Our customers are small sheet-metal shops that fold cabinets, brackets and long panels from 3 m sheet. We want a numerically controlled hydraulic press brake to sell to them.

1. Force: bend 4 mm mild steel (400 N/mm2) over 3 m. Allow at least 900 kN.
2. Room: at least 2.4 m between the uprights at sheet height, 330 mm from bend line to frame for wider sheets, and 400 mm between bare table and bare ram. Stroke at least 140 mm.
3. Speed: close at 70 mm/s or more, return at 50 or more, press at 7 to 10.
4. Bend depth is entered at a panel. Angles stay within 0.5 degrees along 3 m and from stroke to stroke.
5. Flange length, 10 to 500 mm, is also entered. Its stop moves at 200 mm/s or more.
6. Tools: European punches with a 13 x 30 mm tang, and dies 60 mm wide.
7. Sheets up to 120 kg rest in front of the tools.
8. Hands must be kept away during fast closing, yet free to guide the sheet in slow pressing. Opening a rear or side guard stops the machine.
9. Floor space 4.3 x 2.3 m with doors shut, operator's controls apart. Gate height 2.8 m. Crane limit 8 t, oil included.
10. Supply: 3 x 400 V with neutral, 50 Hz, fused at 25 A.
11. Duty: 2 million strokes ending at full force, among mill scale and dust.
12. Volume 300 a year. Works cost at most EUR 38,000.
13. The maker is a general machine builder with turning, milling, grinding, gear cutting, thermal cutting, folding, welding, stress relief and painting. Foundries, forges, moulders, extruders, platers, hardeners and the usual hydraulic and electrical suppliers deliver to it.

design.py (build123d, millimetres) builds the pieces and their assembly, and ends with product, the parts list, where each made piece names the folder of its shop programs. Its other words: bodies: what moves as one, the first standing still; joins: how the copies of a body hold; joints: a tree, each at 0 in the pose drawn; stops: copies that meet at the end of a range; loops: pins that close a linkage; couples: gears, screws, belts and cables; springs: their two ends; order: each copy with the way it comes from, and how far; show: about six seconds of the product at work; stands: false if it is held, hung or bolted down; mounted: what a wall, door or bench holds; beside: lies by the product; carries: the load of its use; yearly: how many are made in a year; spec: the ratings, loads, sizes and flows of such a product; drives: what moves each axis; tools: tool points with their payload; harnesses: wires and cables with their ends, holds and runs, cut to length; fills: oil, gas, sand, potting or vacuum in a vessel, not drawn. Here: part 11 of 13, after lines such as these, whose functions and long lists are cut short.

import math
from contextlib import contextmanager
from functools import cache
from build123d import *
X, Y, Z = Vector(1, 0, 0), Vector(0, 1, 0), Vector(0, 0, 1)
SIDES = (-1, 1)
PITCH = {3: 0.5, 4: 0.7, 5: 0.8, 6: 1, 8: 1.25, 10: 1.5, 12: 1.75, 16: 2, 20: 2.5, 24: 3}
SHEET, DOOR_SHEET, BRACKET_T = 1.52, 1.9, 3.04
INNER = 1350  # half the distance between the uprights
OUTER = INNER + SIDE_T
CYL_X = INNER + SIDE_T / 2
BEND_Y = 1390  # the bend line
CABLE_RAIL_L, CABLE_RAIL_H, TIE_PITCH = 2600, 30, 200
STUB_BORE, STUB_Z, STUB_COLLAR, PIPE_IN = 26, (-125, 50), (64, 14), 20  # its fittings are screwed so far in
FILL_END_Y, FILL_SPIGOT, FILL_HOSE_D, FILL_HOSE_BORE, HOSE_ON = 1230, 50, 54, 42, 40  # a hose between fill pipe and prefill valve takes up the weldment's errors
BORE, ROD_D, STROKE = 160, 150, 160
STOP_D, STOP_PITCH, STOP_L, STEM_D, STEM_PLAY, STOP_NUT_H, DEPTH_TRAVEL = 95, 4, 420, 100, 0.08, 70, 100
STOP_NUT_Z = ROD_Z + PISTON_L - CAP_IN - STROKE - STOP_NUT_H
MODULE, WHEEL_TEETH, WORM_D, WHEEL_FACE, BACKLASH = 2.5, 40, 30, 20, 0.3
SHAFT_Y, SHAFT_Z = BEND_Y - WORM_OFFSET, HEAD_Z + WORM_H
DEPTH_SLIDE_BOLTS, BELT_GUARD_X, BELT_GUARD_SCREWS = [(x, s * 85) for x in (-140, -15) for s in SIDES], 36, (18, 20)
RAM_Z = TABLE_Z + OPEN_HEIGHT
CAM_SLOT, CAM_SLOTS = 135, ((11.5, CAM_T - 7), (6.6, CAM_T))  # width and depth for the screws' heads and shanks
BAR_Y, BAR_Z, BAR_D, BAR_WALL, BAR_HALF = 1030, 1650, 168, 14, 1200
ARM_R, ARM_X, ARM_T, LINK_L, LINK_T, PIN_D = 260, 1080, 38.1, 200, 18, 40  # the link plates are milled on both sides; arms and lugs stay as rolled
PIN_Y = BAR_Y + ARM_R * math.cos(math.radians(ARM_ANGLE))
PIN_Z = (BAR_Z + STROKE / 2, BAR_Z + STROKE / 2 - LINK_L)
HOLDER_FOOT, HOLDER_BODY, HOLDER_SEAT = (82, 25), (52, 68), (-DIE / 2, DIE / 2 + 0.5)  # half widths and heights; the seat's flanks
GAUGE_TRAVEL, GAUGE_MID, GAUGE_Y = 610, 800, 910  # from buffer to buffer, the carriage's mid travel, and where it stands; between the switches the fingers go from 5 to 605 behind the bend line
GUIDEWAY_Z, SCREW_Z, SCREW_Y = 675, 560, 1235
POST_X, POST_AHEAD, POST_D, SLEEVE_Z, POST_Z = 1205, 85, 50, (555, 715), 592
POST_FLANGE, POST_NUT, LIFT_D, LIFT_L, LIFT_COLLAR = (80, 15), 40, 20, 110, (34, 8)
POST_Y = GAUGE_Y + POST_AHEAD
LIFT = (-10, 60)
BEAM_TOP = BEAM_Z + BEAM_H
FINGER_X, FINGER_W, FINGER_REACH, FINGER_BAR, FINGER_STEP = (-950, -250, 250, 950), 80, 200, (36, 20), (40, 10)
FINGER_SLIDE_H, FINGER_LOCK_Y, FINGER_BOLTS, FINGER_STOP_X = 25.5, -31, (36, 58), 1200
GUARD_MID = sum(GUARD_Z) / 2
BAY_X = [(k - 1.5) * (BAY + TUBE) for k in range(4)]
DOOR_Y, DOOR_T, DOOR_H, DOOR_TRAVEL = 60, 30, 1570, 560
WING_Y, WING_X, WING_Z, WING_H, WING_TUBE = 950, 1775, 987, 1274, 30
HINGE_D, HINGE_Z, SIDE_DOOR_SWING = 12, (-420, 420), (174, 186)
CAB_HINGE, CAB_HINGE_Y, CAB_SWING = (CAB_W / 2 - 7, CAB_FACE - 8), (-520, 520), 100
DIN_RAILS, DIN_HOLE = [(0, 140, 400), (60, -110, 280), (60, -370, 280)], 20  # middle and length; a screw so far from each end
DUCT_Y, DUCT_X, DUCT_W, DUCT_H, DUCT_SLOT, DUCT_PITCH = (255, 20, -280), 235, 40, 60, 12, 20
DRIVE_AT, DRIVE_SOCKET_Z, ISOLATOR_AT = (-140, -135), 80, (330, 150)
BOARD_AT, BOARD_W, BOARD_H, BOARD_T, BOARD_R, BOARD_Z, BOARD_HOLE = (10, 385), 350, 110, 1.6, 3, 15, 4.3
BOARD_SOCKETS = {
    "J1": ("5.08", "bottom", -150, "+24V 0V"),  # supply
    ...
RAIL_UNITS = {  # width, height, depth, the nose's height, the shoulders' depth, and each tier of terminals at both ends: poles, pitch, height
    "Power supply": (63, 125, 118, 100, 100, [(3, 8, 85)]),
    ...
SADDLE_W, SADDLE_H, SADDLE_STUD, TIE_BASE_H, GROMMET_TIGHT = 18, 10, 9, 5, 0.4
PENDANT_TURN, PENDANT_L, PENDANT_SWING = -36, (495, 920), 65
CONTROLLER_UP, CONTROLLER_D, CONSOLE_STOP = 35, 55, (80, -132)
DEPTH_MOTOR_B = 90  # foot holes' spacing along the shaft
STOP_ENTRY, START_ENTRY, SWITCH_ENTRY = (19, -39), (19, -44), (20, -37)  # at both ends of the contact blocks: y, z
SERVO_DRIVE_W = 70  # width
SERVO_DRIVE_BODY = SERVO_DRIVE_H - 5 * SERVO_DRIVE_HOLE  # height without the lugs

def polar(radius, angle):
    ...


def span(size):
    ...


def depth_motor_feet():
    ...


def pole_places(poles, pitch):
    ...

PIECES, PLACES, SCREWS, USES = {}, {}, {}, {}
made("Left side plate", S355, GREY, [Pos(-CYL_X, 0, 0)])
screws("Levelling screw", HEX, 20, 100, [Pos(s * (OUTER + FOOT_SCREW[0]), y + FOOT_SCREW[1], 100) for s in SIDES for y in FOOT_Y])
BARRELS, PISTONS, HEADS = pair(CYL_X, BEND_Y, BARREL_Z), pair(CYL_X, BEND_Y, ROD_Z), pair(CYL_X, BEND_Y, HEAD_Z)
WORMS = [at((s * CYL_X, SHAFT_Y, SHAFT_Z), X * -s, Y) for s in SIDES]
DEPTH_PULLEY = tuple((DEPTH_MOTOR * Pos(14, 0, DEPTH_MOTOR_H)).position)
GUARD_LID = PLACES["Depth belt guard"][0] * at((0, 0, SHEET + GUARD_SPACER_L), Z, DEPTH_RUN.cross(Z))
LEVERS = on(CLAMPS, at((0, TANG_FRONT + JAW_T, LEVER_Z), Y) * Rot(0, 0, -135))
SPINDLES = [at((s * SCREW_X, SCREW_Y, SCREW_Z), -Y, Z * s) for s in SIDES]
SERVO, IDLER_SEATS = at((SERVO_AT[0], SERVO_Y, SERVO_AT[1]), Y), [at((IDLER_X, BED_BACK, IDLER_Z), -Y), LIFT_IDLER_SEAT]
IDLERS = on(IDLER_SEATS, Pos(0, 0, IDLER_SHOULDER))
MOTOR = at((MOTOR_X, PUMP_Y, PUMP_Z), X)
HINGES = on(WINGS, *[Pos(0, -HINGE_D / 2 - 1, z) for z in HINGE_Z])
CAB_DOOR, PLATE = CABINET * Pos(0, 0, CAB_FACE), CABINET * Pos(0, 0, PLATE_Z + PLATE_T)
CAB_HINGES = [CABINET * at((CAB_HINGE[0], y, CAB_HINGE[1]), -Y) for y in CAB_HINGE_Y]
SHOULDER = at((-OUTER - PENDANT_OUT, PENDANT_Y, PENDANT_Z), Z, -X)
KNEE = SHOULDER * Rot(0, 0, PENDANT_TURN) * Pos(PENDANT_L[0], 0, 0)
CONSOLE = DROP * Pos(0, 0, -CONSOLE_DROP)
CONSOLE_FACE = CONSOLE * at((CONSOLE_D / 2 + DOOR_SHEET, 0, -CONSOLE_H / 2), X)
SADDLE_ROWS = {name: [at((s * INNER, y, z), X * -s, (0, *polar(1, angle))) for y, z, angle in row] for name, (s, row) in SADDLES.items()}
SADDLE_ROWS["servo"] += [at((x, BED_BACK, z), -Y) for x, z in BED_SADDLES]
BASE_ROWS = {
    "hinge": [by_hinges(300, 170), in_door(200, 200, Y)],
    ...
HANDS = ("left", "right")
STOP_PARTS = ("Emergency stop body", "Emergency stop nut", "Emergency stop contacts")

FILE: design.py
def every(*names):
    """All copies of these pieces, or the screws of these uses; a copy's name stands for itself."""
    return [copy for name in names for copy in USES.get(name) or ([f"{name}-{k + 1}" for k in range(len(PLACES[name]))] if name in PLACES else [name])]


def share(k, of, *names):
    """One of so many equal shares of each piece's copies: a clamp's, a finger's."""
    return [copy for lot in map(every, names) for copy in lot[k * len(lot) // of:(k + 1) * len(lot) // of]]


def place_of(copy):
    name, number = copy.rsplit("-", 1)
    return PLACES[name][int(number) - 1]


def heading(place, way):
    """A place's own direction in the machine's frame."""
    return [round(v, 6) for v in (place * Pos(way)).position - place.position]


def row_of(name, rows, row):
    """The copies of a tie saddle or base along one cable's way."""
    return [copy for copy, way in zip(every(name), [way for way, places in rows.items() for _ in places]) if way == row]


def bases(*rows):
    return [copy for row in rows for copy in row_of("Tie base", BASE_ROWS, row)]


def saddles(row):
    return row_of("Tie saddle", SADDLE_ROWS, row)


def side(k, *names):
    return share(k, 2, *names)


LINK_PINS, PIN_KEEPERS, PIN_NIPPLES = every("Link pin", "Eccentric pin"), every("Pin keeper", "Levelling lever"), every("Grease nipple")[4:8]
DOOR_BASES = bases("hinge")[1:] + bases("over buttons") + bases("under buttons")
BODIES = {
    "frame": [],
    "ram": every("Ram", "Ram stiffener", "Ram lug", "Link bush-2", "Link bush-4", "Piston", "Piston seal", "Piston band", "Piston cap", "Cap lock screw", "Rod pad", "Rod shoe", "Shoe bolt", "Rod bolt",
                 "Guide block", "Keep plate", "Guide liner", "Front liner screw", "Side liner screw", "Rear liner screw", "Guide bolt", "Keep bolt", "Liner shim", "Switch cam", "Cam screw",
                 "Liner O-ring", "Guide wiper", "Wiper cover", "Wiper screw", "Grease nipple-1", "Grease nipple-2", "Angled grease nipple",
                 "Clamp body", "Clamp wedge", "Clamp jaw", "Clamp bolt", "Wedge screw", "Jaw screw", "Jaw spring", "Punch 835", "Punch 300", "Punch 200", "Punch 100"),
    "torsion bar": every("Torsion tube", "Bar journal", "Bar arm", "Link bush-1", "Link bush-3"),
    "cross shaft": every("Cross shaft", "Worm", "Worm bearing inner ring", "Shaft coupling", "Sliding coupling", "Coupling pin", "Cross shaft pulley", "Cross shaft key", "Pulley screw-5", "Depth limit shaft"),
    "depth rotor": every("Depth motor shaft", "Depth motor pulley", "Pulley screw-4"),
    "gauge": every("Left carriage", "Right carriage", "Guideway carriage", "Carriage screw", "Ball nut", "Ball nut nipple", "Ball nut screw", "Post sleeve", "Sleeve bolt", "Tie tube", "Tie flange", "Tie shim", "Tie screw", "Post key screw",
                   "Lift belt", "Lift idler pad", *side(1, "Idler bracket", "Idler pin", "Idler screw", "Idler inner ring", "Idler circlip")),
    "gauge beam": every("Gauge beam", "Gauge post", "Beam screw", "Finger rail", "Finger rail screw", "Finger stop", "Finger stop screw"),
    "servo rotor": every("Servo shaft", "Servo pulley", "Pulley screw-3"),
    "idler": every("Idler outer ring-1"),
    "lift idler": every("Idler outer ring-2"),
    "pump rotor": every("Pump motor shaft", "Motor hub", "Coupling spider", "Pump hub", "Hub screw", "Pump shaft"),
    "rear door": every("Door stile", "Door rail", "Door panel", "Door glide", "Door pull"),
    "cabinet door": every("Cabinet door", "Cabinet hinge eye", "Latch body", "Legend plate", "Key switch head", "Key switch contacts", "Selector head", "Selector nut",
                          "Selector contacts", "Start barrel", "Start blocks", *side(0, *STOP_PARTS), "Cabinet seal", "Earth stud-3", "Earth washer-3", every("Earth nut")[2], *DOOR_BASES),
    "lower latch": side(1, "Latch handle", "Latch cam", "Latch washer", "Latch screw"),
    "upper latch": side(0, "Latch handle", "Latch cam", "Latch washer", "Latch screw"),
    "inner arm": every("Wall joint tongue", "Inner arm", "Knee joint fork", "Joint boot-2", "Arm set screw-1", "Arm set screw-3"),
    "outer arm": every("Knee joint tongue", "Outer arm", "Pendant elbow", "Drop tube", "Swivel socket", *[f"Arm set screw-{k}" for k in (2, 4, 5, 6)]),
    "console": every("Swivel flange", "Console shell", "Console roof", "Console floor", "Console front", "Console grip", "Grip bar", "Grip bar screw", "Console screw", "Grip screw", "Controller", "Controller screw", *side(1, *STOP_PARTS),
                     *bases("console")),
}
for k, hand in enumerate(HANDS):
    BODIES[f"{hand} link"] = side(k, "Link plate", "Link shim", "Link circlip", "Keeper washer", "Keeper screw") + [copy for row in (LINK_PINS, PIN_KEEPERS, PIN_NIPPLES) for copy in row[2 * k:2 * k + 2]]
    BODIES[f"{hand} stop nut"] = side(k, "Stop nut", "Key rod")
    BODIES[f"{hand} stop screw"] = side(k, "Stop screw", "Worm wheel", "Wheel key", "Wheel circlip")
    BODIES[f"{hand} ball screw"] = side(k, "Ball screw", "Fixed support inner", "Free support bearing", "Screw lock nut", "Screw circlip", "Screw key") + every(("Double pulley", "Screw pulley")[k], f"Pulley screw-{k + 1}")
    BODIES[f"{hand} handwheel"] = side(k, "Lift screw", "Handwheel", "Handwheel pin", "Lift pulley") + [f"Pulley screw-{k + 6}"]
    BODIES[f"{hand} side door"] = side(k, "Side door skin", "Side door cheek", "Side door front", "Catch strike", "Interlock target", "Bow handle", "Handle screw", "Window pane", "Window seal", "Hinge eye half")
BODIES["right stop screw"] += every("Encoder shaft", "Encoder set screw")
for k in range(4):
    BODIES[f"finger {k + 1}"] = share(k, 4, "Finger carriage", "Finger slide", "Finger slide screw", "Finger", "Finger screw")
    BODIES[f"finger lever {k + 1}"] = share(k, 4, "Finger lever")
BODIES.update({f"clamp lever {k}": [lever] for k, lever in enumerate(every("Clamp lever"), 1)})
SWITCHGEAR = [
    ("isolator", "Isolator knob-1", "frame", "hinge", (0, 60)),
    ("key switch", "Key switch lock-1", "cabinet door", "hinge", (0, 90)),
    ("mode selector", "Selector handle-1", "cabinet door", "hinge", (0, 90)),
    ("pump selector", "Selector handle-2", "cabinet door", "hinge", (0, 90)),
    ("start button", "Start button-1", "cabinet door", "slide", (0, 4)),
    ("cabinet stop", "Emergency stop head-1", "cabinet door", "slide", (0, 5)),
    ("console stop", "Emergency stop head-2", "console", "slide", (0, 5)),
]
BODIES.update({name: [part] for name, part, *_ in SWITCHGEAR})


# ---------------------------------------------------------------- Axes and doors

JOINTS, STOPS = [], []


def joint(name, kind, carrier, point, axis, travel=None, moves=None, **more):
    JOINTS.append({"name": name, "type": kind, "on": carrier, "moves": moves or name, "at": list(point), "axis": list(axis), **({"range": list(travel)} if travel else {}), **more})


def stops(low, high):
    """The copies that meet at each end of the last joint's range."""
    STOPS.extend({"joint": JOINTS[-1]["name"], "at": end, "between": every(*between)} for end, between in zip(JOINTS[-1]["range"], (low, high)) if between)


def couple(follows, drive, follower, driver, **more):
    return {"follows": follows, "drive": drive, "between": every(follower, driver), **more}


joint("ram", "slide", "frame", (0, BEND_Y, RAM_Z), Z, (-STROKE, 0))
stops(("Piston cap-1", "Stop nut-1"), ("Piston cap-1", "Left barrel"))
joint("torsion bar", "hinge", "frame", (0, BAR_Y, BAR_Z), X)
joint("depth", "slide", "frame", (-CYL_X, BEND_Y, STOP_NUT_Z), Z, (0, DEPTH_TRAVEL), "left stop nut")
joint("right stop nut", "slide", "frame", (CYL_X, BEND_Y, STOP_NUT_Z), Z, (0, DEPTH_TRAVEL))
joint("cross shaft", "hinge", "frame", (0, SHAFT_Y, SHAFT_Z), X)
joint("depth rotor", "hinge", "frame", DEPTH_PULLEY, X)
joint("gauge", "slide", "frame", (0, GAUGE_Y, GUIDEWAY_Z), Y, [GAUGE_MID - GAUGE_Y + y for y in span(GAUGE_TRAVEL)])
stops(("Left carriage", "Gauge buffer-1"), ("Left carriage", "Gauge buffer-2"))
joint("gauge lift", "slide", "gauge", (0, POST_Y, POST_Z), Z, LIFT, "gauge beam")
stops(*[("Gauge post-1", every("Post key screw")[0])] * 2)
joint("servo rotor", "hinge", "frame", SERVO.position, Y)
joint("idler", "hinge", "frame", IDLERS[0].position, Y)
joint("lift idler", "hinge", "gauge", IDLERS[1].position, Z)
joint("pump", "hinge", "frame", MOTOR.position, X, moves="pump rotor")
for k, (s, hand) in enumerate(zip(SIDES, HANDS)):
    joint(f"{hand} link", "hinge", "torsion bar", (s * ARM_X, PIN_Y, PIN_Z[0]), X)
    joint(f"{hand} stop screw", "hinge", "frame", HEADS[k].position, Z)
    joint(f"{hand} ball screw", "hinge", "frame", SPINDLES[k].position, Y)
    joint(f"{hand} handwheel", "hinge", "gauge", (s * POST_X, POST_Y, SLEEVE_Z[0]), Z)
    joint(f"{hand} side door", "hinge", "frame", HINGES[2 * k].position, Z * -s, (0, SIDE_DOOR_SWING[k]), holds_by="hand")
    stops(share(2 * k, 4, "Catch strike", "Catch magnet"), None)
FINGER_ENDS = [8 - FINGER_STOP_X - FINGER_W / 2, *FINGER_X, FINGER_STOP_X - 8 + FINGER_W / 2]
FINGER_ROW = every("Finger stop-1", "Finger slide", "Finger stop-2")
for k, x in enumerate(FINGER_X, 1):
    joint(f"finger {k}", "slide", "gauge beam", (x, POST_Y, BEAM_TOP), X, (FINGER_ENDS[k - 1] + FINGER_W - x, FINGER_ENDS[k + 1] - FINGER_W - x),
          after={f"finger lever {k}": 90}, holds_by=[f"Finger lever-{k}", "Gauge beam-1"])
    stops(FINGER_ROW[k - 1:k + 1], FINGER_ROW[k:k + 2])
    joint(f"finger lever {k}", "screw", f"finger {k}", (x, POST_Y + FINGER_LOCK_Y, BEAM_TOP), Z, (0, 45 * 360), pitch=PITCH[8], comes_out=True)
for k, lever in enumerate(LEVERS, 1):
    joint(f"clamp lever {k}", "screw", "ram", lever.position, Y, (0, 17 * 360), pitch=PITCH[10], comes_out=True)
joint("rear door", "slide", "frame", (BAY_X[1], DOOR_Y, GUARD_MID), X, (0, DOOR_TRAVEL))
stops(("Door glide-1", "Door stop-1"), ("Door glide-3", "Door stop-2"))
for k, name in enumerate(("upper latch", "lower latch")):
    joint(name, "hinge", "cabinet door", PLACES["Latch body"][k].position, -X, (0, 90), holds_by=[f"Latch handle-{k + 1}", f"Latch body-{k + 1}"])
    stops(*[side(k, "Latch handle", "Latch body")] * 2)
joint("cabinet door", "hinge", "frame", CAB_HINGES[0].position, Z, (0, CAB_SWING), after={"upper latch": 90, "lower latch": 90}, holds_by=["Latch cam-1", "Cabinet shell-1"])
stops(*[("Cabinet hinge eye-1", "Cabinet hinge lug-1")] * 2)
ARM_RANGE = [s * PENDANT_SWING - PENDANT_TURN for s in SIDES]
joint("pendant shoulder", "hinge", "frame", SHOULDER.position, Z, ARM_RANGE, "inner arm", flexes="Joint boot-1", holds_by=every("Wall joint tongue", "Wall joint fork"))
stops(*[("Wall joint tongue", "Wall joint fork")] * 2)
joint("pendant knee", "hinge", "inner arm", KNEE.position, Z, ARM_RANGE, "outer arm", flexes="Joint boot-2", holds_by=every("Knee joint tongue", "Knee joint fork"))
stops(*[("Knee joint tongue", "Knee joint fork")] * 2)
joint("console", "hinge", "outer arm", CONSOLE.position, Z, (-150, 150), holds_by=every("Swivel flange", "Swivel socket"))
stops(*[("Swivel flange", "Swivel socket")] * 2)
for name, part, carrier, kind, travel in SWITCHGEAR:
    joint(name, kind, carrier, place_of(part).position, heading(place_of(part), -Z), travel)

LOOPS = [{"between": [f"{hand} link", "ram"], "at": [s * ARM_X, PIN_Y, PIN_Z[1]], "axis": [1, 0, 0]} for s, hand in zip(SIDES, HANDS)]
COUPLES = [
    couple("left stop screw", "depth", "Stop screw-1", "Stop nut-1", ratio=-360 / STOP_PITCH),
    couple("cross shaft", "left stop screw", "Worm-1", "Worm wheel-1", ratio=-WHEEL_TEETH),
    couple("right stop screw", "cross shaft", "Worm wheel-2", "Worm-2", ratio=-1 / WHEEL_TEETH),
    couple("right stop nut", "right stop screw", "Stop nut-2", "Stop screw-2", ratio=-STOP_PITCH / 360),
    couple("depth rotor", "cross shaft", "Depth motor pulley", "Cross shaft pulley", belt="Depth belt-1"),
    couple("left ball screw", "gauge", "Ball screw-1", "Ball nut-1", ratio=-36, unit=True),
    couple("right ball screw", "left ball screw", "Screw pulley", "Double pulley", belt="Link belt-1"),
    couple("servo rotor", "left ball screw", "Servo pulley", "Double pulley", belt="Servo belt-1"),
    couple("idler", "left ball screw", "Idler outer ring-1", "Double pulley", belt="Link belt-1"),
    *[couple(f"{hand} handwheel", "gauge lift", *side(k, "Lift screw", "Gauge post"), ratio=-360 / PITCH[LIFT_D]) for k, hand in enumerate(HANDS)],
    couple("right handwheel", "left handwheel", "Lift pulley-2", "Lift pulley-1", belt="Lift belt-1"),
    couple("lift idler", "left handwheel", "Idler outer ring-2", "Lift pulley-1", belt="Lift belt-1"),
]
DRIVES = [
    {"joint": "ram", "by": ["Left barrel-1", "Piston-1"], "rated": 1000000, "peak": 1100000, "speed": 8},  # two bores of 160 at 250 bar, 20 L/min
    {"joint": "gauge", "by": ["Servo housing-1", "Servo shaft-1"], "rated": 2200, "peak": 6600, "speed": 300},  # 2.4 N m, 24:40, lead 10
    {"joint": "depth", "by": ["Depth motor housing-1", "Depth motor shaft-1"], "rated": 4000, "peak": 8000, "speed": 1.5},  # 2.6 N m, 20:30, 1:40, pitch 4; set with the ram up, the last 0.5 at 5 Hz: 0.15 mm/s, which stops within 0.01
    {"joint": "pump", "by": ["Pump motor housing-1", "Pump motor shaft-1"], "rated": 49, "peak": 110, "speed": 8700},
]


# ---------------------------------------------------------------- Joins

JOINS = []


def join(kind, first, *others):
    """Each copy of the more numerous piece is joined to its own copy of the other."""
    for other in others:
        a, b = (every(n) if isinstance(n, str) else every(*n) for n in (first, other))
        count = max(len(a), len(b))
        JOINS.extend([a[k * len(a) // count], b[k * len(b) // count], kind] for k in range(count))


SIDE_PLATES = ["Left side plate", "Right side plate"]
RAIL_ROWS = {  # from left to right
    "Din rail-1": every("Rail end stop-1", "Power supply", "Safety relay", "Control breaker", "Depth breaker", "Motor breaker", "Rail end stop-2"),
    "Short din rail-1": every("Rail end stop-3", "Depth inverter", "Contactor-2", "Pump overload relay", "Contactor-1", "Rail end stop-4"),
    "Short din rail-2": every("Rail end stop-5", "Motor terminal block-2", "Motor terminal block-1", "Earth terminal block", "Mains terminal block", "Rail end stop-6"),
}
join("weld", SIDE_PLATES, "Cylinder flange", "Bed", "Cross member-1", "Cross member-2", "Foot", "Tank rear wall", "Tank front wall", "Tank floor", "Tank rim")
join("weld", "Table", "Bed")
join("weld", ["Tank rear wall", "Tank front wall"], "Tank floor", "Tank baffle", "Tank rim")
join("weld", "Tank rear wall", "Suction stub", "Cock boss-1", "Bypass boss-1", "Bypass boss-4", "Return pipe-2", "Motor shelf", "Shelf gusset", "Filter bracket")
join("weld", "Tank floor", "Cock boss-2", "Cable rail")
join("weld", "Tank lid", "Breather boss")
join("weld", "Tank front wall", "Fill pipe", "Return pipe-1", "Manifold pad", "Depth motor pad", "Pipe stand", "Bypass boss-2", "Bypass boss-3")
join("weld", "Depth motor slide", "Depth motor stud")
join("weld", "Idler bracket", "Idler pin")
join("weld", "Motor shelf", "Shelf gusset")
join("weld", "Ram", "Ram stiffener", "Ram lug")
join("weld", "Torsion tube", "Bar journal", "Bar arm")
join("weld", "Support web", "Support foot", "Support bar")
join("weld", "Tie tube", "Tie flange", "Lift idler pad")
join("press", "Bar bush", "Bar bearing")
join("press", "Bar bearing dowel", "Bar bearing")
join("press", "Gauge base dowel", "Gauge base")
join("press", "Worm seal", "Worm cover")
join("press", "Element O-ring", "Filter element", "Filter head")
join("press", "Test elbow", "Gauge hose")
join("clamp", "Hose clip", "Cable rail-2")
join("press", "Link bush", ["Bar arm-1", "Ram lug-1", "Bar arm-2", "Ram lug-2"])
join("press", "Steady bush", "Shaft steady")
join("press", "Worm bearing inner ring", "Worm")
join("press", "Free support bearing", "Ball screw")
join("press", "Door glide", "Door stile")
join("press", "Handwheel pin", "Lift screw")
join("press", ["Large grommet", "Grommet"], "Left side plate")
join("press", "Small grommet", SIDE_PLATES)
join("clamp", "Shaft coupling", "Worm-1", "Cross shaft")
join("press", "Coupling pin", "Worm-2", "Sliding coupling")
join("press", "Suction hose", "Suction stub", "Suction nipple")
join("clamp", "Suction hose clip", "Suction hose")
join("press", "Fill hose", "Fill pipe", ["Left prefill valve", "Right prefill valve"])
join("clamp", "Fill hose clip", "Fill hose")
join("crimp", "Hose elbow", "Pressure hose")
join("crimp", "Hose end", "Relief hose")
join("crimp", ["Large stud fitting", "Small stud fitting", "Feed post"], ["Upper pipe", "Pilot pipe", "Relief pipe", "Feed pipe"])  # cutting rings
join("solder", "Large banjo eye", ["Upper pipe", "Feed pipe", *["Left lower pipe"] * 2, *["Right lower pipe"] * 2])  # silver-brazed by torch
join("solder", "Small banjo eye", ["Pilot pipe", *["Bypass pipe"] * 2, "Relief pipe", "Grease tube"])  # silver-brazed by torch
for rail in every("Guard rail"):
    join("weld", rail, "Guard end post", "Guard mullion")
join("weld", "Guard transom", "Guard mullion", ["Guard end post-1", "Guard mullion-3", "Guard end post-2"], "Guard panel")
join("weld", "Guard panel", "Guard mullion")
join("weld", "Door track", "Guard rail")
join("weld", "Door rail", "Door stile-1", "Door stile-2")
join("weld", "Door panel", "Door stile-1", "Door stile-2")
join("weld", "Door pull", "Door rail-2")
join("weld", "Interlock pad", ["Guard transom-1", "Wing arm-2", "Wing arm-3"])
join("weld", "Wing rail", "Wing post", "Hinge post", "Wing arm", "Wing panel")
join("weld", "Hinge pin half", "Hinge post")
join("weld", "Hinge eye half", "Side door cheek")
join("weld", "Side door skin", "Side door cheek", "Side door front")
join("weld", "Catch strike", "Side door front")
join("weld", "Interlock target", "Side door front")
join("weld", ["Left hood cheek", "Right hood cheek"], "Hood skin", "Hood bar")
join("weld", ["Left hood rib", "Right hood rib"], "Hood skin", "Hood bar")
join("weld", "Cabinet shell", "Cabinet roof", "Cabinet floor")
join("weld", ["Cabinet hinge lug", "Plate spacer"], "Cabinet shell")
join("weld", "Cabinet door", "Cabinet hinge eye")
join("weld", "Console shell", "Console roof", "Console floor", "Console front")
join("weld", "Earth stud", ["Cabinet shell", "Cabinet shell", "Cabinet door"])  # by capacitor discharge
join("glue", ["Cabinet seal", *DOOR_BASES], "Cabinet door")
join("glue", bases("hinge")[0], "Cabinet shell")
for row, carriers in {"console": ["Console shell"], "pump": ["Tank rear wall"], "depth": ["Tank floor"], "pilot valve": ["Tank front wall", "Manifold"], "main valve": ["Tank front wall", "Manifold"],
                      "head": ["Cylinder flange-2"], "rear door": ["Guard transom-1"], "left door": ["Wing rail-2", "Wing arm-2", "Wing arm-2"], "right door": ["Wing rail-3", "Wing arm-3", "Wing arm-3"]}.items():
    join("glue", bases(row), carriers)
join("glue", "Legend plate", "Cabinet door")
join("snap", "Latch body", "Cabinet door")
join("snap", ["Vent grille", "Filter fan"], "Cabinet shell")
for rail, units in RAIL_ROWS.items():
    join("snap", units, rail)
join("clamp", ["Cross duct cover", "Upright duct cover"], ["Cross duct", "Upright duct"])
join("snap", ["Key switch contacts", "Selector contacts", "Start blocks"], ["Key switch head", "Selector head", "Start barrel"])
join("snap", "Link circlip", LINK_PINS)
join("snap", "Wheel circlip", "Stop screw")
join("snap", "Idler circlip", "Idler pin")
join("snap", "Screw circlip", "Ball screw")
join("press", "Joint boot", ["Wall joint fork", "Knee joint fork"], ["Wall joint tongue", "Knee joint tongue"])  # the cuffs are stretched over them
join("crimp", "Pressure gauge", "Gauge dial")


# ---------------------------------------------------------------- Order of assembly

ORDER = []
BENCHES = [ORDER]


@contextmanager
def group(name, *first):
    """A sub-assembly that is built aside, on its first piece."""
    BENCHES.append([{"put": every(*first)}])
    yield
    steps = BENCHES.pop()
    BENCHES[-1].append({"group": name, "steps": steps})


def put(way, travel, *names, **more):
    BENCHES[-1].append({"put": every(*names), "from": [round(v, 6) for v in way], "travel": travel, **more})


def put_each(way, travel, *names):
    for name in names:
        put(way, travel, name)


def lead_in(path, *names):
    BENCHES[-1].append({"put": every(*names), "path": [list(move) for move in path]})


def in_place(how, *names):
    BENCHES[-1].extend({"put": [copy], "in_place": how} for copy in every(*names))


def fit(*names, travel=None, way=Z, sunk=0):
    """Piece after piece, each copy along its own axis; a screw by its length."""
    batches = {}
    for copy in every(*names):
        batches.setdefault((copy.rsplit("-", 1)[0], *heading(place_of(copy), way)), []).append(copy)
    for (name, *axis), batch in batches.items():
        put(axis, SCREWS[name][2] + sunk + 1 if name in SCREWS else travel, *batch)


# Tank and frame are welded
with group("tank rear", "Tank rear wall"):
    put(-Y, 60, "Suction stub", "Cock boss-1", "Bypass boss-1", "Bypass boss-4")
    put(Y, 60, "Return pipe-2")
with group("tank front", "Tank front wall"):
    put(-Y, 250, "Fill pipe", "Return pipe-1")
    put_each(Y, 30, "Manifold pad", "Depth motor pad", "Pipe stand", "Bypass boss-2", "Bypass boss-3")
with group("tank", "Tank floor"):
    put_each(-Z, 40, "Cock boss-2", "Cable rail")
    put(-Y, 300, "@tank rear")
    put(Y, 300, "Tank baffle")
    put(Y, 300, "@tank front")
    put(Z, 50, "Tank rim")
ORDER.append({"put": every("Left side plate")})
put_each(X, 100, "Cross member", "@tank", "Right side plate", "Foot-3", "Foot-4")
put(-X, 100, "Foot-1", "Foot-2")
lead_in([Z * 400, Y * 400], "Bed")
put_each(Y, 300, "Table", "Cylinder flange")
put_each(-Y, 200, "Motor shelf", "Shelf gusset", "Filter bracket")
fit("Levelling nut", "Levelling screw", "Earth washer-4", "Earth screw", travel=30)
LATE_SADDLES = [saddles("motors") + saddles("upper"), saddles("right")[:2]]  # these wait for the torsion bar
fit(*[saddle for saddle in every("Tie saddle") if saddle not in sum(LATE_SADDLES, [])], travel=30)

# Back gauge
for k, (s, hand) in enumerate(zip(SIDES, HANDS)):
    put(X * -s, 100, *side(k, "Gauge base"))
    put(X * -s, 40, *side(k, "Gauge base dowel"))
    fit(*side(k, "Gauge base bolt", "Guideway rail", "Guideway screw"), travel=50, sunk=12)
    put_each(-Y, 630, *side(k, "Guideway carriage")[::-1])
    with group(f"{hand} gauge drive", *side(k, "Ball screw", "Ball nut")):
        put(Y, 500, f"{hand.title()} carriage")
        put(Y, 120, *side(k, "Fixed support housing", "Fixed support inner"))
        put(-Y, 50, *side(k, "Free support housing", "Free support bearing"))
        fit(*side(k, "Screw lock nut", "Screw circlip"), travel=70)
        fit(*side(k, "Screw key"), travel=20, way=Y)
        put(Y, 60, ("Double pulley", "Screw pulley")[k])
        fit(f"Pulley screw-{k + 1}", sunk=25)
        put(X * -s, 50, *side(k, "Post sleeve"))
        fit(*side(k, "Ball nut screw", "Ball nut nipple", "Sleeve bolt", "Lift screw", "Gauge post", "Post key screw"), travel=200)
        put(-Z, 60, *side(k, "Lift pulley"))
        fit(f"Pulley screw-{k + 6}", sunk=10)
    put(X * -s, 200, f"@{hand} gauge drive")
fit("Screw support bolt", "Carriage screw", "Gauge buffer", "Gauge stop", "Gauge stop screw", travel=60, sunk=130)


def mount_switch(k):
    fit(f"Proximity switch-{k}", travel=35, way=-Z)
    fit(*share(k - 1, 4, "Switch nut"), travel=45)


for k, end in enumerate(("rear", "front")):
    with group(f"{end} gauge switch", *side(k, "Gauge switch bracket")):
        mount_switch(k + 3)
    put(X, 250, f"@{end} gauge switch")
with group("servo", "Servo housing", "Servo shaft"):
    fit("Servo plate", "Servo pulley", "Pulley screw-3", travel=50, sunk=20)
    put_each(-Y, 20, *every("Servo screw"))
for k, name in enumerate(("idler bracket", "lift idler bracket")):
    with group(name, *side(k, "Idler bracket")):
        fit(*side(k, "Idler pin"), travel=30)
put_each(-Y, 100, "Servo spacer", "@servo", "@idler bracket")
put(-Y, 50, *side(0, "Idler inner ring", "Idler outer ring"))
fit("Gauge switch screw", sunk=230)
fit("Servo plate screw", *side(0, "Idler screw", "Idler circlip"), travel=20)
in_place("wound", "Link belt", "Servo belt")
put_each(-Y, 100, "Belt cover", "Belt cover screw")
with group("tie", "Tie tube"):
    fit("Tie flange", "Lift idler pad", travel=30, way=-Z)
with group("gauge beam", "Gauge beam"):
    fit("Finger rail", "Finger rail screw", travel=50, sunk=10)
    put_each(-X, 1100, "Finger carriage-2", "Finger carriage-1")
    put_each(X, 1100, "Finger carriage-3", "Finger carriage-4")
    fit("Finger slide", "Finger slide screw", "Finger", "Finger screw", "Finger lever", "Finger stop", "Finger stop screw", travel=70, sunk=10)
put_each(-Y, 200, "@tie", "Tie shim", "@gauge beam")
fit("Tie screw", "Beam screw")
put(-Z, 100, "@lift idler bracket")
put(-Z, 50, *side(1, "Idler inner ring", "Idler outer ring"))
fit(*side(1, "Idler screw", "Idler circlip"), travel=20)
in_place("wound", "Lift belt")
put(-Z, 40, "Handwheel")
for s, pin in zip(SIDES, every("Handwheel pin")):
    put(X * -s, 70, pin)

# Valves, pipes and cylinders
with group("manifold", "Manifold"):
    fit("Seat valve-2", travel=50)
    put(Z, 100, "Pilot valve body", "Pilot valve solenoids")
    fit(*side(1, "Valve screw"), "Manifold plug", "Relief valve", "Large stud fitting", *every("Small stud fitting")[:2], travel=50)
    put(-Y, 10, "Return O-ring")
put_each(Y, 300, "@manifold", "Pipe saddle-1", "Pipe saddle-3")
fit(*bases("pump", "depth", "pilot valve", "main valve", "head"), travel=30)
fit("Manifold bolt", *every("Small stud fitting")[2:], travel=50, sunk=15)
for k, (s, hand) in enumerate(zip(SIDES, HANDS)):
    for pipe, size in (("Pilot pipe", "Small"), ("Upper pipe", "Large")):
        with group(f"{hand} {pipe.lower()}", *side(k, pipe)):
            put(X * s, 20, f"{size} banjo eye-{k + 1}")
        lead_in([X * 14 * s, Y * 300], f"@{hand} {pipe.lower()}")
    with group(f"{hand} stop nut", *side(k, "Stop nut")):
        for rod, way in zip(side(k, "Key rod"), SIDES):
            put(X * way, 20, rod)
    with group(f"{hand} piston", *side(k, "Piston")):
        in_place("opened", *side(k, "Piston seal"))
        in_place("wound", *side(k, "Piston band"))
        put_each(Z, 330, f"@{hand} stop nut", *side(k, "Piston cap", "Cap lock screw"))
    with group(f"{hand} gland", *side(k, "Rod gland")):
        in_place("opened", *side(k, "Rod seal", "Rod wiper", "Gland seal"))
    with group(f"{hand} prefill valve", f"{hand.title()} prefill valve"):
        fit(*side(k, "Prefill O-ring"), travel=10)
    with group(f"{hand} cylinder", f"{hand.title()} barrel"):
        in_place("opened", *side(k, "Stem seal"))
        put_each(-Z, 400, f"@{hand} piston", f"@{hand} gland")
        put(X * -s, 50, f"@{hand} prefill valve")
        fit(*side(k, "Gland bolt", "Prefill bolt", "Rupture valve", "Stop screw", "Collar ring"), travel=STOP_L + 5)
        fit(*side(k, "Ring lock screw"), sunk=30)
    with group(f"{hand} fill hose", *side(k, "Fill hose")):
        for clip, way in zip(side(k, "Fill hose clip"), (-Y, Y)):
            put(way, HOSE_ON, clip)
    put_each(Y, 300, f"@{hand} fill hose", f"@{hand} cylinder")
    put_each(-Y, 46, f"Small banjo bolt-{k + 1}", f"Large banjo bolt-{k + 1}")
    fit(*side(k, "Cylinder bolt"))
    with group(f"{hand} lower pipe", f"{hand.title()} lower pipe"):
        fit(f"Large banjo eye-{2 * k + 4}", f"Large banjo eye-{2 * k + 5}", travel=20, way=-X)
    put_each(Y, 400, f"@{hand} lower pipe", f"Pipe saddle-{2 * k + 2}")
    fit(*side(k, "Rod relief valve"), travel=20)
    with group(f"{hand} relief pipe", *side(k, "Relief pipe")):
        put(-Z, 20, f"Small banjo eye-{k + 5}")
    put(Y, 400, f"@{hand} relief pipe")
fit(*every("Large banjo bolt")[3:], *every("Small banjo bolt")[4:6], "Pipe clamp bolt", "Check valve", "Counterbalance valve", "Seat valve-1", "Throttle valve", "Force valve", travel=50)

# Depth drive
put(X, 30, "Wheel key")
put(Z, 120, "Worm wheel")
put(Z, 120, "Wheel circlip")
put_each(Z, 140, "Worm housing", "Worm housing bolt", "Encoder spacer")
put(Z, 50, "Encoder housing", "Encoder shaft")
fit("Stem cap", "Stem cap screw", "Gear vent", travel=40)
for k, hand in enumerate(HANDS):
    with group(f"{hand} grease line", f"Small banjo eye-{k + 7}"):
        fit(*side(k, "Grease tube"), f"Grease nipple-{k + 9}", travel=20)
    put_each(-Y, 46, f"@{hand} grease line", f"Small banjo bolt-{k + 7}")


def close_worm_box(k, way):
    put(way, 40, *share(k, 4, "Worm bearing inner ring", "Worm bearing outer ring"))
    with group(f"worm cover {k + 1}", *share(k, 4, "Worm cover")):
        fit(*share(k, 4, "Worm seal"), travel=20)
    put(way, 80, f"@worm cover {k + 1}")
    if k == 2:
        put(way, 30, "Depth limit housing", "Depth limit shaft")
    fit(*share(k, 4, "Worm cover screw"))


close_worm_box(1, X)
close_worm_box(3, -X)
with group("steady", "Shaft steady"):
    put(X, 30, "Steady bush")
with group("cross shaft", "Cross shaft"):
    put(-X, 1300, "@steady")
    put(Z, 20, "Cross shaft key")
    put_each(-X, 1300, "Cross shaft pulley", "Shaft coupling-1")
    put(X, 50, "Sliding coupling")
put(Y, 300, "@cross shaft")
for k, s in enumerate(SIDES):
    put(X * s, 240, *side(k, "Worm"), lead=math.pi * MODULE, at=list(WORMS[k].position))
    close_worm_box(2 * k, X * s)
fit("Coupling pin", travel=45)
with group("depth motor", "Depth motor slide"):
    put(Y, 30, "Depth motor stud")
    put(Y, 300, "Depth motor housing", "Depth motor shaft")
    for nut, (_, z) in zip(every("Depth motor nut"), depth_motor_feet()):
        lead_in([Y * 8, Z * -math.copysign(70 if z > 0 else 35, z), Y * 300], nut)
put(Y, 300, "@depth motor")
for bolt, (x, _) in zip(every("Depth slide bolt"), DEPTH_SLIDE_BOLTS):
    lead_in([Y * 22, X * math.copysign(20, x + DEPTH_MOTOR_B), Y * 300], bolt)
fit("Encoder screw", "Steady screw", "Depth motor pulley", travel=40)
fit("Encoder set screw", "Pulley screw-4", "Pulley screw-5", sunk=20)
in_place("wound", "Depth belt")
with group("belt guard", "Depth belt guard"):
    fit("Guard spacer-1", "Guard spacer screw", travel=40)
lead_in([X * 40, Z * -70, Y * 300], "@belt guard")
put(X, 60, "Guard stay")
fit("Stay foot screw", "Guard spacer-2", "Guard stay screw", travel=40)
lead_in([X * -40, heading(GUARD_LID, X * -45), heading(GUARD_LID, Y * 500)], "Belt guard lid")
fit("Belt guard screw", "Guard lid screw")

# Ram, guides and torsion bar
fit("Guide rail", travel=60, way=-X)
fit("Guide rail bolt", sunk=20)
with group("ram", "Ram"):
    put(-Y, 50, "Ram stiffener", "Ram lug")
    fit("Link bush-2", "Link bush-4", "Rod shoe", "Shoe bolt", "Rod pad", travel=50)
    for k, hand in enumerate(HANDS):
        with group(f"{hand} guide", *side(k, "Guide block")):
            put_each(Z, 210, *side(k, "Guide liner")[:2])
            fit(*side(k, "Front liner screw", "Side liner screw", "Angled grease nipple"), travel=20, sunk=80)
        put(-Y, 50, f"@{hand} guide")
lead_in([Z * -20, Y * 400], "@ram")
put_each(-Z, 71, *every("Rod bolt"))
for k, hand in enumerate(HANDS):
    with group(f"{hand} keep", *side(k, "Keep plate")):
        put_each(Y, 20, *side(k, "Liner shim", "Liner O-ring"), side(k, "Guide liner")[2])
        fit(f"Grease nipple-{k + 1}", *side(k, "Rear liner screw"), travel=20)
    put(-Z, 400, f"@{hand} keep")
fit("Guide bolt", "Keep bolt", sunk=10)
fit("Guide wiper", "Wiper cover", travel=200, way=-X)
fit("Wiper screw")
for k, hand in enumerate(HANDS):
    with group(f"{hand} bar bearing", *side(k, "Bar bearing")):
        fit(*side(k, "Bar bush"), f"Grease nipple-{k + 3}", travel=70)
with group("torsion bar", "Torsion tube"):
    for k, (s, hand) in enumerate(zip(SIDES, HANDS)):
        put_each(X * s, 200, *side(k, "Bar arm", "Bar journal"), f"Link bush-{2 * k + 1}", f"@{hand} bar bearing")
lead_in([Y * -300, Z * -100, Y * -1200], "@torsion bar")
UNDER_BAR = [Z * -500, Y * -1400]
for k, s in enumerate(SIDES):
    for bolt in sorted(side(k, "Bar bearing bolt"), key=lambda copy: -place_of(copy).position.Z):
        ahead = place_of(bolt).position.Y > BAR_Y + 1
        lead_in([X * -46 * s, Y * (5 if ahead else -90), *UNDER_BAR], bolt)
    for dowel, aside in zip(side(k, "Bar bearing dowel"), (-90, 5)):
        lead_in([X * -68 * s, Y * aside, *UNDER_BAR], dowel)
for k, (pin, nipple) in enumerate(zip(LINK_PINS, PIN_NIPPLES)):
    with group(f"link pin {k + 1}", pin):
        fit(nipple, travel=20)
    lead_in([X * -100 * SIDES[k // 2], Y * -30, *UNDER_BAR], f"@link pin {k + 1}")
for k, s in enumerate(SIDES):
    for shim, way in zip(side(k, "Link shim"), (s * 32, -s * 52)):
        lead_in([X * way, Y * -30, *UNDER_BAR], shim)
    for plate, way in zip(side(k, "Link plate"), SIDES):
        lead_in([X * way * (30 if way == s else 50), Y * -30, *UNDER_BAR], plate)
    for clip, keeper in zip(side(k, "Link circlip"), PIN_KEEPERS[2 * k:]):
        lead_in([X * 10 * s, Y * -30, *UNDER_BAR], clip)
        lead_in([heading(place_of(keeper), Y * 34), X * -40 * s, Y * -60, *UNDER_BAR], keeper)
    for part in side(k, "Keeper washer", "Keeper screw"):
        lead_in([X * -60 * s, Y * -30, *UNDER_BAR], part)
lead_in([Y * -2, *UNDER_BAR], "Switch cam")
fit("Cam screw", sunk=CAM_SLOTS[0][1])
with group("ram switches", "Ram switch bracket"):
    mount_switch(1)
    mount_switch(2)
put(-Y, 300, "@ram switches")
for s, late in zip(SIDES, LATE_SADDLES):
    lead_in([X * -150 * s, Z * -150, Y * -1200], *late)
fit("Ram switch screw")

# Power pack and tank
lead_in([Y * 25, Z * 300], "Suction elbow")
with group("dip leg", "Dip leg"):
    put(-Z, 25, "Strainer")
lead_in([Z * -PIPE_IN, Y * 90, Z * 450], "@dip leg")
with group("tank lid", "Tank lid"):
    put(-Z, 20, "Breather boss")
for cover in ("Tank gasket", "@tank lid"):  # under the blocking valve's plug
    lead_in([Z * 5, Y * -12, Z * 50], cover)
with group("pump", "Pump body", "Pump shaft"):
    put(X, 50, "Pump hub")
    fit(*side(1, "Hub screw"), sunk=20)
with group("power pack", "Pump motor housing", "Pump motor shaft"):
    put(-X, 60, "Motor hub")
    fit(*side(0, "Hub screw"), sunk=20)
    put_each(-X, 170, "Coupling spider", "Bell housing", "@pump")
    put_each(X, 31, *every("Bell bolt"))
    fit("Pump bolt", "Suction nipple", "Hose elbow-2", travel=30)
put(Z, 300, "@power pack")
lead_in([Z * 31, Y * -100, Z * 400], *every("Motor foot bolt")[::2])
lead_in([Z * 31, Y * 45, X * 400, Z * 400], *every("Motor foot bolt")[1::2])
with group("filter element", "Filter element"):
    in_place("opened", "Element O-ring")
with group("filter", "Filter head"):
    put_each(-Z, 220, "@filter element", "Filter bowl")
    fit("Bleed valve", travel=20)
lead_in([X * 5, Z * 400], "@filter")
with group("bypass pipe", "Bypass pipe"):
    fit("Small banjo eye-3", "Small banjo eye-4", travel=20, way=-X)
put(Z, 100, "@bypass pipe")
fit("Lid screw", "Breather", "Cock", "Level glass", "Filter screw", "Hose elbow-1", "Feed post", "Hose end", "Test elbow", travel=30)
with group("feed pipe", "Feed pipe"):
    put(Y, 20, "Large banjo eye-3")
lead_in([Y * 13, Z * 200], "@feed pipe")
fit("Large banjo bolt-3", "Small banjo bolt-3", "Small banjo bolt-4", travel=46)
put(Z, 100, "Main valve body", "Main valve solenoids")
fit(*side(0, "Valve screw"))
put(-Z, 60, "Pressure hose")
fit("Suction hose clip", travel=30)  # they hang on the spigots until the hose is pushed on
in_place("opened", "Suction hose")
in_place("threaded", "Relief hose")
in_place("wound", "Gauge hose")
in_place("opened", "Hose clip")
put(-X, 50, "Pressure gauge", "Gauge dial")

# Tools and front supports
put(Y, 200, "Die holder")
lead_in([Z * 30, Y * 200], "Die")
put_each(Y, 100, "Clamp body", "Punch 835-2", "Punch 835-1", "Punch 835-3", "Punch 300", "Punch 200", "Punch 100", "Jaw spring", "Clamp jaw", "Clamp lever", "Support rail")
put(-Y, 40, "Clamp wedge")
put_each(-X, 750, "Slot nut-2", "Slot nut-1")
put_each(X, 750, "Slot nut-3", "Slot nut-4")
for k, hand in enumerate(HANDS):
    with group(f"{hand} support", *side(k, "Support web")):
        put(-Y, 30, *side(k, "Support foot"))
        put(Z, 30, *side(k, "Support bar"))
    put(Y, 100, f"@{hand} support")
fit("Holder bolt", sunk=HOLDER_BODY[1] - HOLDER_FOOT[1])
fit("Die screw", "Clamp bolt", "Wedge screw", "Jaw screw", "Support rail bolt", "Support bolt", travel=40)

# Guards
with group("rear door", "Door stile-1"):
    put_each(X, 700, "Door rail", "Door panel", "Door stile-2")
    fit("Door glide", travel=30)
with group("rear guard", "Guard rail-1"):
    put_each(Y, 100, "Guard end post", "Guard mullion", "Guard transom", "Guard rail-2", "Guard panel", "Door track", "Interlock pad-1")
    put(X, 1400, "@rear door")
    fit("Door stop", "Door stop screw", travel=40)
    put(-Y, 60, "Door pull")
    fit(*share(0, 3, "Interlock", "Interlock screw"), *bases("rear door"), travel=30, sunk=5)
put(-Y, 200, "@rear guard")
put(-Y, 50, "Guard shim")
for k, (s, hand) in enumerate(zip(SIDES, HANDS)):
    with group(f"{hand} wing", *side(k, "Wing post")):
        for name in ("Wing rail", "Hinge post", "Wing panel", "Wing arm"):
            put(Y, 100, *side(k, name))
        fit(*share(k + 1, 3, "Interlock pad", "Interlock", "Interlock screw"), *side(k, "Catch magnet", "Catch screw"), travel=30, sunk=WING_TUBE)
    with group(f"{hand} side door", *side(k, "Side door skin")):
        put(X * -s, 120, *side(k, "Side door cheek", "Side door front"))
        put(X * -s, 40, *side(k, "Catch strike", "Interlock target"))
        fit(*side(k, "Bow handle", "Handle screw"), travel=20)
        in_place("opened", *side(k, "Window seal"))
        put(X * s, 50, *side(k, "Window pane"))
    put_each(X * s, 300, f"@{hand} wing", f"@{hand} side door")
    lead_in([X * -60 * s, Y * 150, Z * 2200], *side(k, "Guard screw"))
put(-Y, 50, "Hinge pin half", "Hinge eye half")
fit("Wing screw", sunk=WING_TUBE)
fit(*bases("left door", "right door"), travel=10)

# Cabinet
with group("panel", "Mounting plate"):
    put(-X, 50, *RAIL_ROWS)
    fit(*every("Plate screw")[:2 * len(DIN_RAILS)])
    for units in RAIL_ROWS.values():
        put_each(-Y, 400, *units)
    put(-X, 100, "Cross duct", "Upright duct", "Tie rail", "Board standoff")
    put(-X, 200, "Servo drive housing")
    put(-X, 50, "Relay board")
    fit(*every("Plate screw")[2 * len(DIN_RAILS):], "Drive screw", "Tie rail screw", "Board screw")
with group("cabinet", "Cabinet shell"):
    put(-X, 300, "Plate spacer")
    put(Z, 50, "Cabinet roof")
    put(-Z, 50, "Cabinet floor")
    put(-X, 50, "Cabinet hinge lug", "Cabinet hinge eye")
    fit("Earth stud-1", "Earth stud-2", "Vent grille", "Cable gland", "Cable gland nut", bases("hinge")[0], travel=80)
    fit("Earth washer-1", "Earth washer-2", *every("Earth nut")[:2], travel=20)
put_each(-X, 300, "@cabinet", "@panel", "Cabinet bolt")
in_place("opened", "Large grommet", "Grommet", "Small grommet")
put(Z, 50, "Pedal stand", "Pedal stop head")
put(-Y, 40, "Isolator body")
put(Y, 120, "Isolator plate", "Isolator knob", "Filter fan")
fit("Isolator screw", sunk=40)
put(-X, 250, "Cross duct cover", "Upright duct cover")

# Hood and cabinet door, once the cables are laid
with group("hood", "Hood skin"):
    put(-Y, 400, "Left hood cheek", "Right hood cheek", "Left hood rib", "Right hood rib")
    put(-Z, 1000, "Hood bar")
lead_in([Y * 5, Z * 1200], "@hood")
fit("Hood screw")
with group("cabinet door", "Cabinet door"):
    put_each(X, 30, "Earth stud-3", "Earth washer-3", every("Earth nut")[2])
    put(X, 30, *DOOR_BASES)
    put(-X, 70, "Latch body", "Latch handle")
    put_each(X, 20, "Latch cam", "Latch washer", "Latch screw")
    put(-X, 60, "Key switch head", "Key switch lock", "Selector head", "Selector handle", "Start barrel", "Start button", *side(0, "Emergency stop body", "Emergency stop head"))
    put(X, 60, "Selector nut", "Emergency stop nut-1")
    put(X, 60, "Key switch contacts", "Selector contacts", "Start blocks", "Emergency stop contacts-1")
    put(Z, 40, "Legend plate")
lead_in([Y * -12, X * -300], "@cabinet door")
in_place("wound", "Cabinet seal")  # off the roll, onto the open door

# Pendant
INNER_WAY, OUTER_WAY = (Vector(*polar(-1, k * PENDANT_TURN)) for k in (1, 2))
put(-X, 100, "Wall joint fork", "Wall joint tongue")
fit("Pendant bolt")
put(INNER_WAY, 70, "Inner arm")
put(INNER_WAY, 70, "Knee joint fork", "Knee joint tongue")
in_place("opened", "Joint boot")
put_each(OUTER_WAY, 70, "Outer arm", "Pendant elbow")
with group("console", "Console shell"):
    put(Z, 30, "Console roof")
    put(Z, 30, "Swivel socket", "Swivel flange")
    put_each(-Z, 30, "Console floor", "Console grip")
    fit("Grip bar", travel=40, way=X)
    fit("Grip bar screw", sunk=20)
    fit("Console front", travel=30)
    lead_in([Z * -100, OUTER_WAY * 200], "Console screw")
    lead_in([Z * 130, OUTER_WAY * 200], "Grip screw")
    put(OUTER_WAY, 60, *side(1, "Emergency stop body", "Emergency stop head"))
    for part in side(1, *STOP_PARTS[1:]):
        lead_in([heading(CONSOLE_FACE, move) for move in (Z * -25, (-CONSOLE_STOP[0], 130, 0), Z * 200)], part)
    fit(*bases("console"), travel=150)
put_each(-Z, 70, "Drop tube", "@console")
fit("Arm set screw", travel=13)
fit("Controller", "Controller screw", travel=70)



HARNESSES = []


def spot(place, *point):
    """A place's own point in the machine's frame."""
    return (place * Pos(*point)).position


def listed(point):
    return [round(v, 2) for v in point]


def nets_of(socket):
    return BOARD_SOCKETS[socket][3].split()


def socket_x(socket):
    return BOARD_AT[0] + BOARD_SOCKETS[socket][2]

class Harness(dict):
    """Ends and holds are given in the coordinates of the copy or place that carries them."""

    def __init__(self, name, after):
        super().__init__(name=name, after=after, ends={}, holds={}, runs=[], wires=[], cables=[])
        self.legs = []
        HARNESSES.append(self)

    def __enter__(self):
        return self

    def __exit__(self, *_):
        """A fork at which nothing branches off becomes a plain bend."""
        for name, hold in list(self["holds"].items()):
            meeting = [leg for leg in self.legs if name in (leg["via"][0], leg["via"][-1])]
            if len(meeting) == 2 and hold.keys() == {"at", "along"}:
                a, b = (leg["via"][::1 if leg["via"][0] == name else -1][1:] for leg in meeting)
                self.legs = [leg for leg in self.legs if leg not in meeting]
                duct = {"in": meeting[-1]["in"]} if all("in" in leg for leg in meeting) else {}
                self.run(*a[::-1], self["holds"].pop(name)["at"], *b, **duct)
        for leg in self.legs:
            via = leg["via"][:1]
            for stop, following in zip(leg["via"], leg["via"][1:]):
                if isinstance(stop, str) and not isinstance(following, int):
                    via.append(0 if leg["dressed"] else self.sweep(stop, following))
                via.append(following)
            self["runs"].append(leg | {"via": via})

    def sweep(self, a, b):
        """The length of a smooth curve from one hold to the next."""
        chord = self.ahead(b) - self.ahead(a)
        ways = [Vector(self["holds"][name]["along"]) for name in (a, b)]
        return math.ceil(Edge.make_spline([self.ahead(a), self.ahead(b)], [way if way.dot(chord) > 0 else -way for way in ways]).length + 0.1)

    def end(self, name, copy, by, point, out, pins=None, exit=None, row=None, **more):
        place = place_of(copy)
        more |= {key: heading(place, way) for key, way in (("out", out), ("exit", exit), ("row", row)) if way}
        more |= {"pins": {pin: listed(spot(place, p)) for pin, p in pins.items()}} if pins else {}
        self["ends"][name] = {"on": copy, "by": by, "at": listed(spot(place, point)), **more}
        return name

    def terminals(self, name, copy, pins, pitch, point, out, row=X):
        """A row of screw terminals; a dash stands for one that stays free."""
        used = {pin: Vector(point) + row * x for pin, x in zip(pins.split(), pole_places(len(pins.split()), pitch)) if pin != "-"}
        return self.end(name, copy, "ferrule", sum(used.values(), Vector()) / len(used), out, used, row=row)

    def rail_terminals(self, tag, s, pins, tier=0, name=None):
        copy, kind = GEAR[tag]
        _, h, *_, tiers = RAIL_UNITS[kind]
        _, pitch, z = tiers[tier]
        return self.terminals(f"{tag} {name or END_WORDS[s]}", copy, pins, pitch, (0, s * h / 2, z), Y * s)

    def drive_plug(self, name, by, a, b):
        return self.end(name, "Servo drive housing-1", by, (a * SERVO_DRIVE_W / 4, b * SERVO_DRIVE_BODY / 2, DRIVE_SOCKET_Z), Y * b, row=Z, fitted_in_place=True)

    def plug(self, socket):
        self["ends"][socket] = {"board": "Relay board-1", "ref": socket, "keyed": "coding keys in plug and socket", "fitted_in_place": True}
        return socket

    def ring(self, name, washer, out=X):
        return self.end(name, washer, "ring M6", (0, 0, 1.6), out, row=Z)

    def stripped(self, tag, pins, nets, wires, amps, bare=45, slack=0):
        """A cable's jacket ends under a terminal block, and its cores go on into it. With slack, the earth core lies in a loop and lets go last."""
        foot = earth = self.rail_terminals(tag, -1, pins.replace("PE", "-") if slack else pins)
        self["ends"][f"{tag} jacket"] = {"by": "strip", "at": listed(self.ahead(foot, bare)), "along": list(Z)}
        self.run(foot, f"{tag} jacket")
        if slack:
            earth = self.rail_terminals(tag, -1, "- " * pins.count(" ") + "PE", name="earth")
            self.run(earth, *[self.ahead(earth, down) - Y * slack for down in (20, bare - 20)], self.ahead(foot, bare - 20), f"{tag} jacket")
        for pin, name, wire in zip(pins.split(), nets, wires):
            self.net(name, wire, amps * (pin != "PE"), f"{earth if pin == 'PE' else foot}.{pin}", f"{tag} jacket.{pin}")
        return f"{tag} jacket", [(name, pin, pin, wire.split()[-1], amps * (pin != "PE")) for pin, name, wire in zip(pins.split(), nets, wires)]

    def fork(self, name, place, point, along, **more):
        self["holds"][name] = {"at": listed(spot(place, point)), "along": heading(place, along), **more}
        return name

    def gland(self, copy):
        return self.fork("gland", place_of(copy), (0, 0, 9), Z, by=copy)

    def tie(self, copy, point, along=X):
        return self.fork(f"tie {len(self['holds']) + 1}", place_of(copy), point, along, tie=copy)

    def ties(self, mounts, d):
        """A bundle of this diameter on saddles and bases."""
        return [self.tie(mount, (0, 0, (SADDLE_H if "saddle" in mount else TIE_BASE_H) + d / 2)) for mount in mounts]

    def rail_ties(self, rail, first, last, d):
        """Behind a cable rail, at each slot from one x to another."""
        return [self.tie(rail, (x, -(BRACKET_T + d) / 2, 13 - CABLE_RAIL_H)) for x in range(first, last + 1, TIE_PITCH)]

    def ahead(self, name, length=0, **given):
        """So far out of an end or along a hold, or as far as a given x, y or z."""
        stop = self["ends"].get(name) or self["holds"][name]
        point = Vector(stop["at"]) + Vector(stop.get("out") or stop["along"]) * length
        return Vector([given.get(axis, v) for axis, v in zip("xyz", point)])

    def run(self, *via, dressed=True, **more):
        """Bent by hand along its points."""
        self.legs.append({"via": [stop if isinstance(stop, (str, int)) else listed(stop) for stop in via], "dressed": dressed, **more})

    def hang(self, *via, **more):
        """Springy between its holds; a number is a free length."""
        self.run(*via, dressed=False, **more)

    def net(self, name, wire, amps, *pins):
        """One wire from each pin to the next; two that meet share a twin ferrule."""
        self["wires"] += [[name, a, b, wire, amps] for a, b in zip(pins, pins[1:])]

    def cable(self, kind, d, start, end, cores):
        self["cables"].append({"kind": kind, "d": d, "from": start, "to": end, "cores": [list(core) for core in cores]})

    def board_cable(self, socket, kind, d, end, pins, colours, amps, **loaded):
        self.cable(kind, d, socket, end, [(name, str(k), pin, colour, loaded.get(name, amps)) for k, (name, pin, colour) in enumerate(zip(nets_of(socket), pins.split(), colours.split()), 1)])


class Panel(Harness):
    """Single wires in the ducts of the mounting plate, at one height and through one upright duct."""

    def __init__(self, name, after, upright, height):
        super().__init__(name, after)
        self.upright, self.height, self.slots = upright, height, [set() for _ in DUCT_Y]

    def __exit__(self, *_):
        corners = [self.slot(k, SIDES[self.upright] * DUCT_X) for k in range(len(DUCT_Y))]
        rows = {f"Cross duct-{k + 1}": [self.slot(k, x) for x in sorted(xs)] for k, xs in enumerate(self.slots)} | {f"Upright duct-{self.upright + 1}": corners}
        for duct, forks in rows.items():
            for a, b in zip(forks, forks[1:]):
                self.run(a, b, **{"in": duct})
        super().__exit__()

    def slot(self, duct, x):
        self.slots[duct].add(x)
        return self.fork(f"duct {duct + 1} at {x}", PLATE, (x, DUCT_Y[duct], self.height), X)

    def lead(self, duct, end, *points):
        self.run(self.slot(duct, points[0][0]), *[spot(PLATE, p) for p in points], end)

    def branch(self, end, s, x, y, z):
        """From an end that looks up (1) or down (-1), through the nearest slot of the next duct."""
        gap, duct = min((s * (v - y) - DUCT_W / 2, k) for k, v in enumerate(DUCT_Y) if s * (v - y) > 0)
        turn = gap / 2 if abs(z - self.height) > gap / 2 else gap / 4
        self.lead(duct, end, (round(x / DUCT_PITCH) * DUCT_PITCH, y + s * (gap - turn), self.height), (x, y + s * turn, z))

    def reach(self, end, s, length=5):
        self.branch(end, s, *spot(PLATE.inverse(), self.ahead(end, length)))

    def unit(self, tag, above, below, tier=0):
        for s, pins in ((1, above), (-1, below)):
            if pins:
                self.reach(self.rail_terminals(tag, s, pins, tier), s)


def passage(hole):
    """Inward through the left side plate."""
    return [(-x, *hole[:2]) for x in (OUTER, INNER)]


GEAR = {"G1": ("Power supply-1", "Power supply"), "KS": ("Safety relay-1", "Safety relay"), "Q1": ("Motor breaker-1", "Motor breaker"), "Q2": ("Depth breaker-1", "Motor breaker"),
        "B1": ("Pump overload relay-1", "Overload relay"), "T1": ("Depth inverter-1", "Inverter"), "X0": ("Mains terminal block-1", "Mains terminal block"),
        "X1": ("Motor terminal block-1", "Terminal block"), "X2": ("Motor terminal block-2", "Terminal block"), "XE": ("Earth terminal block-1", "Terminal block"),
        **{f"K{k}": (f"Contactor-{k}", "Contactor") for k in (1, 2)}, **{f"Q{k + 2}": (f"Control breaker-{k}", "Control breaker") for k in (1, 2, 3)}}
END_WORDS, PHASE_COLOURS, PLUG_Z = {1: "top", -1: "foot"}, ("brown", "black", "grey"), BOARD_Z + 6
CORE_COLOURS = "white brown green yellow grey pink blue red black violet "  # DIN 47100
CONTACTS = [("stop", "Emergency stop contacts-1", "11 21", "12 22", STOP_ENTRY), ("pump", "Selector contacts-2", "13 - -", "14 - -", SWITCH_ENTRY), ("start", "Start blocks-1", "13 X1 -", "14 X2 -", START_ENTRY),
            ("mode", "Selector contacts-1", "13 - -", "14 - -", SWITCH_ENTRY), ("key", "Key switch contacts-1", "13", "14", SWITCH_ENTRY)]
SIGNAL_WIRE, SUPPLY_WIRE, BOND_WIRE = "0.5 mm2 blue flex", "1.5 mm2 blue", "6 mm2 green-yellow flex"
